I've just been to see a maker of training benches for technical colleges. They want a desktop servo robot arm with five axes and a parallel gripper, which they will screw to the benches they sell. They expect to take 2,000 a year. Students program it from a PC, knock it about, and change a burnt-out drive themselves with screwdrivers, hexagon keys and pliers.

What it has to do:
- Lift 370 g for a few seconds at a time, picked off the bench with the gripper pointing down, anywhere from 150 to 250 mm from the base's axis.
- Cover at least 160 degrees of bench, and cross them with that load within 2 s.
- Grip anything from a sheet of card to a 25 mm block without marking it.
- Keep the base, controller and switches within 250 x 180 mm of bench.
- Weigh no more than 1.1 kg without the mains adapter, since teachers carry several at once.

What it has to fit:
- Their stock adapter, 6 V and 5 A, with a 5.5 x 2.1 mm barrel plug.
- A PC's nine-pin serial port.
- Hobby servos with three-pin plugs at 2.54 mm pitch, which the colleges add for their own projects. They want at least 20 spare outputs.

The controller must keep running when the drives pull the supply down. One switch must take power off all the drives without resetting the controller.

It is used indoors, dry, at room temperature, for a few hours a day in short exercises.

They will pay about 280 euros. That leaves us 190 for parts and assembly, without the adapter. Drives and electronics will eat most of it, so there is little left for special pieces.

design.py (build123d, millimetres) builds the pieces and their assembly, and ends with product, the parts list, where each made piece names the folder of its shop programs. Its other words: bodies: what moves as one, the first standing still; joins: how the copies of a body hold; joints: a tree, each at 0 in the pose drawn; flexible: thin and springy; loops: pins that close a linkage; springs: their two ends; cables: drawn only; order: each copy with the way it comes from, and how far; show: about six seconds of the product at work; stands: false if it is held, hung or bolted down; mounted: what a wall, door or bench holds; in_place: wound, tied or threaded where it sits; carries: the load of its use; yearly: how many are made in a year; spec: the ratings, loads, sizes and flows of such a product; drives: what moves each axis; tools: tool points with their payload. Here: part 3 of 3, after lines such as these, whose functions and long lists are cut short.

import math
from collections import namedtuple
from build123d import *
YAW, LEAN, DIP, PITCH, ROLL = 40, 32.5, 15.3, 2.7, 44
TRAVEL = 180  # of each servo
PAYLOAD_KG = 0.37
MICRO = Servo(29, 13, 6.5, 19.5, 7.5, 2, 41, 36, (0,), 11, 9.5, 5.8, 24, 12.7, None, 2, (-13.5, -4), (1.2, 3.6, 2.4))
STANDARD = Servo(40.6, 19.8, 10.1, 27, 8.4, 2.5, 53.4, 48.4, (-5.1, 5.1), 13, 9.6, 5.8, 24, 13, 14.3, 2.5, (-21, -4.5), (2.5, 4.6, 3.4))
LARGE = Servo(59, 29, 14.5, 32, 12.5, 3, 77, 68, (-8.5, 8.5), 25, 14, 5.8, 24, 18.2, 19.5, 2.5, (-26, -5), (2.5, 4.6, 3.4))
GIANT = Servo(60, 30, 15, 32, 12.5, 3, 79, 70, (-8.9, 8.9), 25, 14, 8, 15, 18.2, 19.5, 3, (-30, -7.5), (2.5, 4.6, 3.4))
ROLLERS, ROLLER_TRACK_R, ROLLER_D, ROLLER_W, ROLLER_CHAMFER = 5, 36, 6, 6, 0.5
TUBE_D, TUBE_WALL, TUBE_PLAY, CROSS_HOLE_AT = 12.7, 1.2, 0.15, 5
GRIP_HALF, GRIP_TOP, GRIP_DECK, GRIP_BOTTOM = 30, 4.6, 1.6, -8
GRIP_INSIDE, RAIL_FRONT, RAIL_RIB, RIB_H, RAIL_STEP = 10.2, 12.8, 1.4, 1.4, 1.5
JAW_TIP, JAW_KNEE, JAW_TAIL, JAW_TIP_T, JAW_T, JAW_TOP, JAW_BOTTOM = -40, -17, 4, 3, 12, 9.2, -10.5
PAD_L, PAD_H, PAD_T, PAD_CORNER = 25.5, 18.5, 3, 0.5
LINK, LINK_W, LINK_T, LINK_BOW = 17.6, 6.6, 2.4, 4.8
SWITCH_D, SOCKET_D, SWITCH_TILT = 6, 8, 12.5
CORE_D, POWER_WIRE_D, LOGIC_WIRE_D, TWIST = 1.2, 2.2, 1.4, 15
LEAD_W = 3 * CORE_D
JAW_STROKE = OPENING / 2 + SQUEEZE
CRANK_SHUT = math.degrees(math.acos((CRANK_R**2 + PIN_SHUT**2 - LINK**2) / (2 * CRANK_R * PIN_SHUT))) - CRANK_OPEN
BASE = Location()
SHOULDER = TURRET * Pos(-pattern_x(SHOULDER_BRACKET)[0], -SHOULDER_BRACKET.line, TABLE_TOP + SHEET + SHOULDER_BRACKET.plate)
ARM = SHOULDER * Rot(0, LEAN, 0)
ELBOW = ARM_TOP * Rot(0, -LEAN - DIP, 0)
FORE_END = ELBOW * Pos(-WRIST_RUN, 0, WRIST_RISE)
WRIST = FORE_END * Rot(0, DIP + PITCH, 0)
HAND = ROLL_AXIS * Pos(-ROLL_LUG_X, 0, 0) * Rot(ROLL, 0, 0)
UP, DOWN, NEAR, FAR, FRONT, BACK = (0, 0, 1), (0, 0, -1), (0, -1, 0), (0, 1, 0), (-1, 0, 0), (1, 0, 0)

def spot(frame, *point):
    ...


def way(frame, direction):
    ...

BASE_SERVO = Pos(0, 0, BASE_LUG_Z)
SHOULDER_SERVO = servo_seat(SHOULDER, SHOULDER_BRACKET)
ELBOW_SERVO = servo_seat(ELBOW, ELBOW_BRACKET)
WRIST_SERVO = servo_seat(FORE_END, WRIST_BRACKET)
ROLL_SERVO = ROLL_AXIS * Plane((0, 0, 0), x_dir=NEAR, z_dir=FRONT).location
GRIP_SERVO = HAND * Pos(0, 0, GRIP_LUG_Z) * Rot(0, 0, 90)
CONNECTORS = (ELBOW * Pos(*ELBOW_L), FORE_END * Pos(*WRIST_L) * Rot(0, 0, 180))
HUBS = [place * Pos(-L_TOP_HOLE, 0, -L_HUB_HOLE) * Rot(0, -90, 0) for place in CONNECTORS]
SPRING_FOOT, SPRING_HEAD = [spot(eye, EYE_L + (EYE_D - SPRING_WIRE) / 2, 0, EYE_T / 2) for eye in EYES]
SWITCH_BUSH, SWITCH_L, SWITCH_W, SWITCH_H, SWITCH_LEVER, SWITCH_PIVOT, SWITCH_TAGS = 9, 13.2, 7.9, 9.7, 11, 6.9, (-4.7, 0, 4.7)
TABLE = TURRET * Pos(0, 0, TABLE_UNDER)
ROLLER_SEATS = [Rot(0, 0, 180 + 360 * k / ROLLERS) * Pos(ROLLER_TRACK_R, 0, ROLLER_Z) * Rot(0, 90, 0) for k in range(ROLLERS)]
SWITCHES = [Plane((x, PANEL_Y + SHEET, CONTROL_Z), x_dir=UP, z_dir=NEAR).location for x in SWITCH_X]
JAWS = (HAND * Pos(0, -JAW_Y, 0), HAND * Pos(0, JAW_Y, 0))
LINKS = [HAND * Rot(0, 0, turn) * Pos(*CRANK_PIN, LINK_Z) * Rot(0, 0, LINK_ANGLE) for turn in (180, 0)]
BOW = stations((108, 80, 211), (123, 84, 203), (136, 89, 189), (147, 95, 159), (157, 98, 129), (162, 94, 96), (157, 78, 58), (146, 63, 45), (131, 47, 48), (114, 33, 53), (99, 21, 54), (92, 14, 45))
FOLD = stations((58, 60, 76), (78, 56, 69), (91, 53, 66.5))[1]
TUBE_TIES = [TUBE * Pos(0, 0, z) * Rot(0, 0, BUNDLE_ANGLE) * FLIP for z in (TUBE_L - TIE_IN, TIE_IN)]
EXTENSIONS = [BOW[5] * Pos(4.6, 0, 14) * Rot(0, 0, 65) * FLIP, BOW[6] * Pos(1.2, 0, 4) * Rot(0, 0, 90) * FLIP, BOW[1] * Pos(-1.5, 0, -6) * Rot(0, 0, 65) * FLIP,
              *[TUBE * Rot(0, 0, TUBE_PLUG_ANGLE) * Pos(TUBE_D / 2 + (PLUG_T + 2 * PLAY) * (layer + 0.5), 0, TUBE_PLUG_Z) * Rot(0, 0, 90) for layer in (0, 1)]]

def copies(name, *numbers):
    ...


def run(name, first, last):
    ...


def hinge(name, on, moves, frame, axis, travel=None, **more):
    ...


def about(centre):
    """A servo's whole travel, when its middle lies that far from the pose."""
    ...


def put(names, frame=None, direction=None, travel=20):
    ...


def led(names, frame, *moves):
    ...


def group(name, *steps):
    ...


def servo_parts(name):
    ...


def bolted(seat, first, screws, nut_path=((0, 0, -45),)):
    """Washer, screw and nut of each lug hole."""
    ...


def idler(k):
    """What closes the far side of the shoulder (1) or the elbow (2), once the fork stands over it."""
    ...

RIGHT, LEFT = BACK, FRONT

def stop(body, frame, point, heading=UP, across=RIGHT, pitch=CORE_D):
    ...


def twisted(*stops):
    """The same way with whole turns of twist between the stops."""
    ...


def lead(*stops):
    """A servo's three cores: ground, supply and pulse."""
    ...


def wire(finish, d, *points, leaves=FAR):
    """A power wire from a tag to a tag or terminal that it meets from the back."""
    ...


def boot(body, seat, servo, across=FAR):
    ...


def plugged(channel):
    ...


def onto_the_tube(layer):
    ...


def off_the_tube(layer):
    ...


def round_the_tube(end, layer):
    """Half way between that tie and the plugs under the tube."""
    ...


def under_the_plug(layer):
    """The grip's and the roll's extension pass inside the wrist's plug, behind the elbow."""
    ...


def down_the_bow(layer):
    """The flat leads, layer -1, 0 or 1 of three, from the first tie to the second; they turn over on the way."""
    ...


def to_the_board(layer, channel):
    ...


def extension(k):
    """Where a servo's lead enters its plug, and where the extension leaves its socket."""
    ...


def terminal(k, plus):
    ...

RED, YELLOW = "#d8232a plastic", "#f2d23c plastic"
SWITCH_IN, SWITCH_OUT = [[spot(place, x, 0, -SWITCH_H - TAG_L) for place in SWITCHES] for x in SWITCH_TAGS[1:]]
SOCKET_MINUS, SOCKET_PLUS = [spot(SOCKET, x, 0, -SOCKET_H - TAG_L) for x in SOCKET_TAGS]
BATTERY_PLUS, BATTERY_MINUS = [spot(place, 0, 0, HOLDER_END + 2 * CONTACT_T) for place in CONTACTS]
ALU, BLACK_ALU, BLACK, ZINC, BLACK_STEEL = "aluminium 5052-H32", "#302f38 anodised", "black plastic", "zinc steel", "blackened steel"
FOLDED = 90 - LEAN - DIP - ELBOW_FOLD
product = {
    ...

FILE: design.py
    "joints": [
        hinge("base", "base", "turret", TABLE, UP, about(-YAW)),
        hinge("shoulder", "turret", "upper arm", SHOULDER, FAR, about(-LEAN)),
        hinge("elbow", "upper arm", "forearm", ELBOW, FAR, [-FOLDED, TRAVEL - FOLDED]),
        hinge("wrist", "forearm", "wrist", WRIST, FAR, about(-DIP - PITCH)),
        hinge("roll", "wrist", "hand", ROLL_SERVO * Pos(0, 0, MICRO.collar), DOWN, about(-ROLL)),
        hinge("grip", "hand", "crank", HAND * Pos(0, 0, GRIP_TOP), DOWN, [0, round(CRANK_SHUT, 1)]),
        *[hinge(f"{side} link", "crank", f"{side} link", place * Pos(0, 0, LINK_T), UP) for side, place in zip(("left", "right"), LINKS)],
        *[{"name": f"{side} jaw", "type": "slide", "on": "hand", "moves": f"{side} jaw", "at": spot(place, -RAIL_FRONT, 0, 0), "axis": way(HAND, inward), "range": [0, round(JAW_STROKE, 2)]}
          for side, place, inward in zip(("left", "right"), JAWS, (FAR, NEAR))],
        *[hinge(f"roller {k}", "base", f"roller {k}", seat, UP) for k, seat in enumerate(ROLLER_SEATS, 1)],
        *[hinge(f"{name} switch", "base", f"{name} lever", place * Pos(0, 0, SWITCH_PIVOT), FAR, [0, 2 * SWITCH_TILT], holds_by=[f"Switch lever-{k}", f"Switch bush-{k}"])
          for k, (name, place) in enumerate(zip(("servo", "logic"), SWITCHES), 1)],
    ],
    "loops": [{"between": [f"{side} link", f"{side} jaw"], "at": spot(place, LINK, 0, 0), "axis": way(HAND, UP)} for side, place in zip(("left", "right"), LINKS)],
    # Peak is the stall torque at 6 V; a hobby servo holds about a third of it for long.
    "drives": [{"joint": name.lower(), "by": [f"{name} servo-1", f"{name} servo output-1"], "rated": round(stall / 3, 2), "peak": stall, "speed": speed, "brake": False}
               for name, stall, speed in (("Base", 0.59, 330), ("Shoulder", 2.42, 430), ("Elbow", 1.29, 260), ("Wrist", 0.94, 300), ("Roll", 0.34, 430), ("Grip", 0.40, 375))],
    "tools": [{"on": "Gripper body-1", "at": spot(HAND, JAW_TIP + PAD_L / 2, 0, 0), "payload_kg": PAYLOAD_KG}],
    # Their loops are closed after hooking in, so they stay on where they hang slack, with the arm leaning back and the forearm raised.
    "springs": [{"copy": name, "from": ["turret", SPRING_FOOT], "to": ["forearm", SPRING_HEAD]} for name in run("Spring", 1, 2)],
    # Servo rail: 6 V from a mains adapter that limits at 5 A, through the barrel socket and the left switch, which is the stop, to terminal VS1. Socket, switch, wires, board,
    # plugs and leads (22 AWG) all bear those 5 A, so there is no fuse; if several servos stall together, the rail sags and they slow down. No mains reaches the arm.
    # Logic rail: 9 V 40 mA from the battery, through the right switch to terminal VL and the board's 5 V regulator; the pulses go on whatever the servo rail does.
    # Each servo holds its own motor bridge and potentiometer, and takes ground, 6 V and its pulse through one lead: channel 0 base, 1 shoulder, 2 elbow, 3 wrist, 4 grip, 5 roll.
    # Extension leads: elbow 150, wrist 300, grip 450, roll 300 and 150. There are no brakes: switched off, the arm sinks on its gears and friction discs.
    "cables": [
        *lead(boot("base", BASE_SERVO, STANDARD), stop("base", BASE, (-21, 8, 8), FAR, UP), stop("base", BASE, (-12, 16, 7), BACK, UP), stop("base", BASE, (28, 15, 7), (1, -0.2, 0), UP),
              stop("base", BASE, (43, 0, 8), (1, -0.15, 0), FAR), stop("base", BASE, (49, 0, 8.6), (1, 0, 0.3), FAR),
              *twisted(stop("base", BASE, (55.5, 5, 22), (0.15, 0.4, 1), FAR), stop("base", BASE, (59, 15, 48), (0.4, 0.3, 1), FAR), stop("base", BASE, (73, 19, 55.5), BACK, FAR),
                       stop("base", BASE, (87, 21, 47), (0.7, 0, -1), (0.5, 1, 0))), plugged(0)),
        *lead(boot("turret", SHOULDER_SERVO, GIANT), stop("turret", SHOULDER, (-24, 17, -8), DOWN, FAR), stop("turret", SHOULDER, (-15, 17, -17), BACK, FAR), stop("turret", SHOULDER, (48, 17, -17), BACK, FAR),
              *twisted(stop("turret", SHOULDER, (62, 16, -9), (1, -0.2, 1), FAR), stop("turret", BASE, (56, 60, 77), (1, 0.1, -0.1), FAR), stop("base", FOLD, (1.9, 0, 0), UP, NEAR)),
              stop("base", FOLD, (5, 0, 14), UP, NEAR), stop("base", FOLD, (0.5, 0, 18.5), LEFT, NEAR), stop("base", FOLD, (-4, 0, 14), DOWN, NEAR), stop("base", FOLD, (-1.9, -1.9, 0), DOWN, (1, -1, 0)),
              stop("base", FOLD, (-3, -4, -13), DOWN), stop("base", FOLD, (-3, 0.5, -17.5), FAR), stop("base", FOLD, (-3, 5, -13)),
              *twisted(stop("base", FOLD, (-1.9, 1.9, 0)), stop("base", BASE, (91, 39, 60), (0.3, -1, -0.5)), stop("base", BASE, (92.5, 21, 47), (-0.1, -0.6, -1))), plugged(1)),
        *lead(boot("forearm", ELBOW_SERVO, LARGE), stop("forearm", ELBOW, (-22.5, 17.5, -8), DOWN, FAR), stop("forearm", ELBOW, (-14, 17, -16), BACK, FAR),
              stop("forearm", ELBOW, (43, 16, -16), BACK, FAR), stop("forearm", ELBOW, (52, 16, -5), (0.3, -0.1, 1), FAR),
              *twisted(stop("forearm", ELBOW, (55, 10, 7), (0.4, -1, 0.4), UP),
                       *[stop(body, BOW[k], (LEAD_W / 2 + bulge, 0, 0), UP, LEFT) for body, k, bulge in (("forearm", 0, 3), ("forearm", 1, 1.5), ("forearm", 2, 0), ("upper arm", 3, 1.5), ("upper arm", 4, 0))],
                       stop("base", BOW[5], (3.8, 0, -11), UP, FAR)), extension(0)[0]),
        *lead(extension(0)[1], stop("base", BOW[6], (3.1, 0, -1), UP, FAR), stop("base", BOW[6], (3.3, 0, 17), UP, FAR), *to_the_board(-1.5, 2)),
        *lead(boot("forearm", WRIST_SERVO, STANDARD), stop("forearm", FORE_END, (-17.5, 15.5, 6), UP, FAR), *onto_the_tube(2),
              *twisted(*[stop("forearm", tie, (TUBE_D / 2 + 1.5 * CORE_D + LEAD_W / 2, 1, z), UP, NEAR) for tie, z in zip(TUBE_TIES, (16, -16))]), *off_the_tube(2), extension(2)[0]),
        *lead(extension(2)[1], *down_the_bow(-1), stop("base", BOW[6], (-LEAD_W / 2 - 0.1, -CORE_D, 0)), *to_the_board(-0.5, 3)),
        *lead(boot("hand", GRIP_SERVO, STANDARD), stop("hand", HAND, (8, -20.5, -26), (1, -0.2, 0), (0.2, 1, 0)), stop("wrist", WRIST, (-38, 12, -38), (1, 0.3, -0.2), FAR), stop("wrist", WRIST, (-10, 17, -36), (0.5, -0.1, 1), FAR),
              stop("forearm", FORE_END, (-18, 8, 3), (0.1, 0, 1), FAR), *onto_the_tube(0), round_the_tube(0, 0), extension(3)[0]),
        *lead(extension(3)[1], round_the_tube(1, 0), *off_the_tube(0), *under_the_plug(0), *down_the_bow(0), stop("base", BOW[6], (-LEAD_W / 2 - 0.1, 0, 0)), *to_the_board(0.5, 4)),
        *lead(boot("wrist", ROLL_SERVO, MICRO), stop("wrist", WRIST, (-26.5, 20, 0), BACK, UP), stop("wrist", WRIST, (-22, 14.5, -1), (0, -1, -0.3), UP), stop("wrist", WRIST, (-23, -1, -5), NEAR, FRONT),
              stop("forearm", FORE_END, (-23.5, -5.5, 6.8), UP, FRONT), stop("forearm", FORE_END, (-22.5, -1, 11.3), FAR, FRONT), *onto_the_tube(1), round_the_tube(0, 1), extension(4)[0]),
        *lead(extension(4)[1], round_the_tube(1, 1), *off_the_tube(1), *under_the_plug(1), *down_the_bow(1), stop("base", BOW[5], (-LEAD_W / 2, CORE_D, 0)), extension(1)[0]),
        *lead(extension(1)[1], *to_the_board(1.5, 5)),
        wire(RED, POWER_WIRE_D, SOCKET_PLUS, (76, -10, 17), (81, 3, 12), (82, 22, 7.5), (72, 35, 7.5), (60, 26, 9), (57, 8, 12), (54, -10, 15), SWITCH_IN[0]),
        wire(RED, POWER_WIRE_D, SWITCH_OUT[0], (55, -10, 20), (65, 4, 17), (76, 13, 13), (88, 17, 10), (102, 24, 10), (119, 40, 10), (123, 48, 16), (120, 49, 23), (112, 49, 27), (104, 47, 24), terminal(0, True)),
        wire(BLACK, POWER_WIRE_D, SOCKET_MINUS, (77, -11, 11), (88, 0, 8), (103, 18, 8), (115, 38, 8.5), (119, 48, 13), (114, 52, 20), (105, 51, 22), (98, 45, 21), terminal(0, False)),
        wire(RED, LOGIC_WIRE_D, BATTERY_PLUS, (42, 56, 13), (46, 42, 8), (54, 31, 7), (66, 25, 8), (75, 16, 9), (71, 2, 13), (63, -10, 16), SWITCH_IN[1], leaves=BACK),
        wire(RED, POWER_WIRE_D, SWITCH_OUT[1], (62, -3, 21), (68, 16, 17), (77, 26, 12), (88, 27, 10), (101, 31, 10), (111, 42, 11), (114, 46, 17), terminal(1, True)),
        wire(BLACK, LOGIC_WIRE_D, BATTERY_MINUS, (43, 68, 13), (46, 50, 9), (51, 38, 9), (59, 36, 12), (69, 40, 14), (78, 38, 10), (83, 28, 7.5), (96, 31, 7), (106, 42, 9), (110, 45, 16), terminal(1, False), leaves=BACK),
    ],
    "order": [
        put("Drum-1"), put(servo_parts("Base"), BASE, DOWN, 50), put(run("Base servo screw", 1, 4), BASE, DOWN, 45),
        *[group(f"roller {k}", put(f"Roller-{k}"), put(f"Roller pin-{k}", seat, UP, 10)) for k, seat in enumerate(ROLLER_SEATS, 1)],
        *[put(f"@roller {k}", BASE, UP) for k in range(1, ROLLERS + 1)],
        group("turntable", put("Shoulder bracket-1"), put("Pivot standoff-1", SHOULDER, NEAR, 45), put("Fixed disc-1", SHOULDER, FAR), put("Turntable-1", BASE, DOWN), put("Backing ring-1", BASE, DOWN),
              put(run("Turntable screw", 1, 4), BASE, UP, 45), put(run("Bracket nut", 1, 4), BASE, DOWN)),
        put("@turntable", BASE, UP), put("Spline screw-1", BASE, UP, 50),
        put(servo_parts("Shoulder"), SHOULDER, UP, 45), *bolted(SHOULDER_SERVO, 1, [*run("Lug screw", 1, 3), "Anchor screw-1"]), put("Shoulder horn-1", ARM, NEAR),
        *[group(f"leg disc {k}", put(f"Leg disc-{k}"), put(run("Disc nut", 2 * k - 1, 2 * k), ARM, NEAR)) for k in (1, 2)],
        group("upper arm", put("Arm bracket-1"), put("Arm bracket-2", ARM, UP), put(run("Web screw", 1, 2), ARM, UP, 100), put(run("Bracket nut", 5, 6), ARM, DOWN, 95),
              *[led([f"@leg disc {k}"], ARM, (0, -5, 0), (-35, 0, 0)) for k in (1, 2)], put(run("Disc screw", 1, 4), ARM, FAR)),
        put("@upper arm", ARM, UP, 50), *idler(1), put([*run("Horn screw", 1, 2), "Shoulder spline screw-1"], ARM, NEAR),
        *[group(f"connector {k}", put(f"L connector-{k}"), put(f"Hub-{k}", HUBS[k - 1], UP), put(run("Hub screw", 2 * k - 1, 2 * k), HUBS[k - 1], DOWN, 45)) for k in (1, 2)],
        *[group(f"{end} end", put(f"{end.title()} bracket-1"), put(standoff, ELBOW, NEAR, 45), put(f"@connector {k}", CONNECTORS[k - 1], FRONT, 50),
                put(run("Connector screw", 2 * k - 1, 2 * k), ELBOW, UP), put(run("Bracket nut", 2 * k + 5, 2 * k + 6), ELBOW, DOWN, 40))
          for k, end, standoff in ((1, "elbow", "Pivot standoff-2"), (2, "wrist", "Bearing standoff-1"))],
        group("forearm", put("Tube-1"), put("@elbow end", ELBOW, BACK), put("@wrist end", ELBOW, FRONT), put(run("Tube screw", 1, 2), ELBOW, FAR, 30), put("Fixed disc-2", ELBOW, FAR),
              put(servo_parts("Elbow"), ELBOW, DOWN, 45), *bolted(ELBOW_SERVO, 5, [*run("Lug screw", 4, 5), "Anchor screw-2", "Lug screw-6"]),
              put(servo_parts("Wrist"), FORE_END, DOWN, 45), *bolted(WRIST_SERVO, 9, run("Wrist lug screw", 1, 4)), put(["Elbow horn-1", "Wrist horn-1"], ARM, NEAR)),
        put("@forearm", ARM, UP, 50), *idler(2), put([*run("Horn screw", 3, 4), "Spline screw-2"], ARM, NEAR),
        group("wrist", put("Roll bracket-1"), put(["Bearing inner ring-1", "Bearing outer ring-1"], WRIST, FAR),
              put(servo_parts("Roll"), ROLL_SERVO, UP, 25), *bolted(ROLL_SERVO, 13, run("Roll lug screw", 1, 2), ((0, 0, -5), (0, 30, 0)))),
        put("@wrist", WRIST, FRONT, 50), put("Shim-1", WRIST, FAR), put("Bearing screw-1", WRIST, FAR), put([*run("Horn screw", 5, 6), "Spline screw-3"], WRIST, NEAR),
        put("Gripper body-1", HAND, FRONT), put("Roll spline screw-1", HAND, FRONT, 40),
        put(servo_parts("Grip"), HAND, DOWN, 30), put(run("Grip servo screw", 1, 2), HAND, DOWN, 45),
        *[group(f"{side} jaw", put(f"{side.title()} jaw-1"), put(run("Insert", 2 * k - 1, 2 * k), HAND, (0, out, 0)), put(f"Pad-{k}", HAND, (0, -out, 0))) for k, side, out in ((1, "left", -1), (2, "right", 1))],
        put("@left jaw", HAND, NEAR, 35), put("@right jaw", HAND, FAR, 35),
        group("crank", put("Crank-1"), put(run("Link", 1, 2), HAND, DOWN), put(copies("Link pin", 1, 3), HAND, DOWN)),
        put("@crank", HAND, UP), put("Spline screw-4", HAND, UP), put(copies("Link pin", 2, 4), HAND, UP),
        group("panel", put("Switch panel-1"), *[led([f"Switch {part}-{k}" for part in ("bush", "case", "lever")], BASE, (0, 9.5, 0), (0, 14, 3)) for k in (1, 2)], put("Power socket-1", BASE, FAR, 35),
              *[led(run(name, 1, 2), BASE, (0, -8, 0), (0, -14, -3)) for name in ("Switch washer", "Switch nut")], put("Socket nut-1", BASE, NEAR)),
        group("board", put("Board-1"), put([*run("Servo header", 1, 8), *run("Jumper header", 1, 2)], BASE, UP), put(["Serial socket-1", "Serial shell-1"], BASE, UP), *[put(name, BASE, UP) for name in run("Jumper", 1, 4)]),
        group("electronics", put("Carrier-1"), put("@panel", BASE, UP), put(run("Carrier screw", 1, 6), BASE, DOWN), put(run("Panel nut", 1, 2), BASE, UP, 25),
              put(run("Standoff", 1, 4), BASE, UP), put("@board", BASE, UP), put(run("Board screw", 1, 4), BASE, UP),
              put(["Battery holder-1", *run("Holder contact", 1, 2)], BASE, UP), put(run("Holder screw", 1, 2), BASE, UP, 30), put(run("Holder nut", 1, 2), BASE, DOWN), put("Battery-1", BASE, UP, 25)),
        led(["@electronics"], BASE, (8, 6, 0), (90, 0, 0)), put(run("Tab screw", 1, 2), BASE, DOWN), led(run("Tab nut", 1, 2), BASE, (0, 0, 28), (10, 0, 0)),
        put(run("Spring eye", 1, 2), ARM, FAR, 40), put(run("Anchor nut", 1, 2), ARM, FAR, 40), put("Spring-1", ARM, BACK), put("Spring-2", ARM, BACK),
        *[put(name, BASE, UP) for name in run("Servo plug", 1, 6)],
        *[group(f"extension {k}", put(f"Extension socket-{k}"), put(f"Servo plug-{6 + k}", place, UP, 8)) for k, place in enumerate(EXTENSIONS, 1)], *[put(f"@extension {k}", BASE, BACK) for k in (2, 1, 3)],
        *[put(f"@extension {k}", EXTENSIONS[k - 1], NEAR) for k in (4, 5)],
        {"put": [name for tie in ("Tube tie", "Bundle tie", "Wide tie") for name in run(tie, 1, 2)], "in_place": "tied"},
    ],
    "show": [
        {"move": {"base": -48, "shoulder": -15, "elbow": 20, "wrist": -65, "roll": -ROLL}, "seconds": 1.1},
        {"move": {"shoulder": -36, "elbow": 25, "wrist": -70}, "seconds": 0.7},
        {"move": {"grip": 90}, "seconds": 0.4},
        {"move": {"shoulder": -10, "elbow": 25, "wrist": -50}, "seconds": 0.8},
        {"move": {"base": 44, "roll": -ROLL - 60}, "seconds": 1.1},
        {"move": {"shoulder": -36, "elbow": 25, "wrist": -70}, "seconds": 0.8},
        {"move": {"grip": 0}, "seconds": 0.4},
        {"move": {"base": 0, "shoulder": 0, "elbow": 0, "wrist": 0, "roll": 0}, "seconds": 1.2},
    ],
    "stands": False,
    "mounted": ["Drum-1"],
    "carries": [{"on": run("Pad", 1, 2), "newtons": round(9.81 * PAYLOAD_KG, 1)}],
    "spec": {"grams": 880, "volts": 6, "watts": 30,
             # A jaw's least force after friction, at the servo's stall torque and at its rated torque; at the latter the foam pads still hold the payload
             "work": [{"drive": "grip", "by": "motor", "out": "left jaw", "travel": round(JAW_STROKE, 1), "newtons": newtons, "rated": torque} for newtons, torque in ((10, 400), (3.3, 130))]},
}
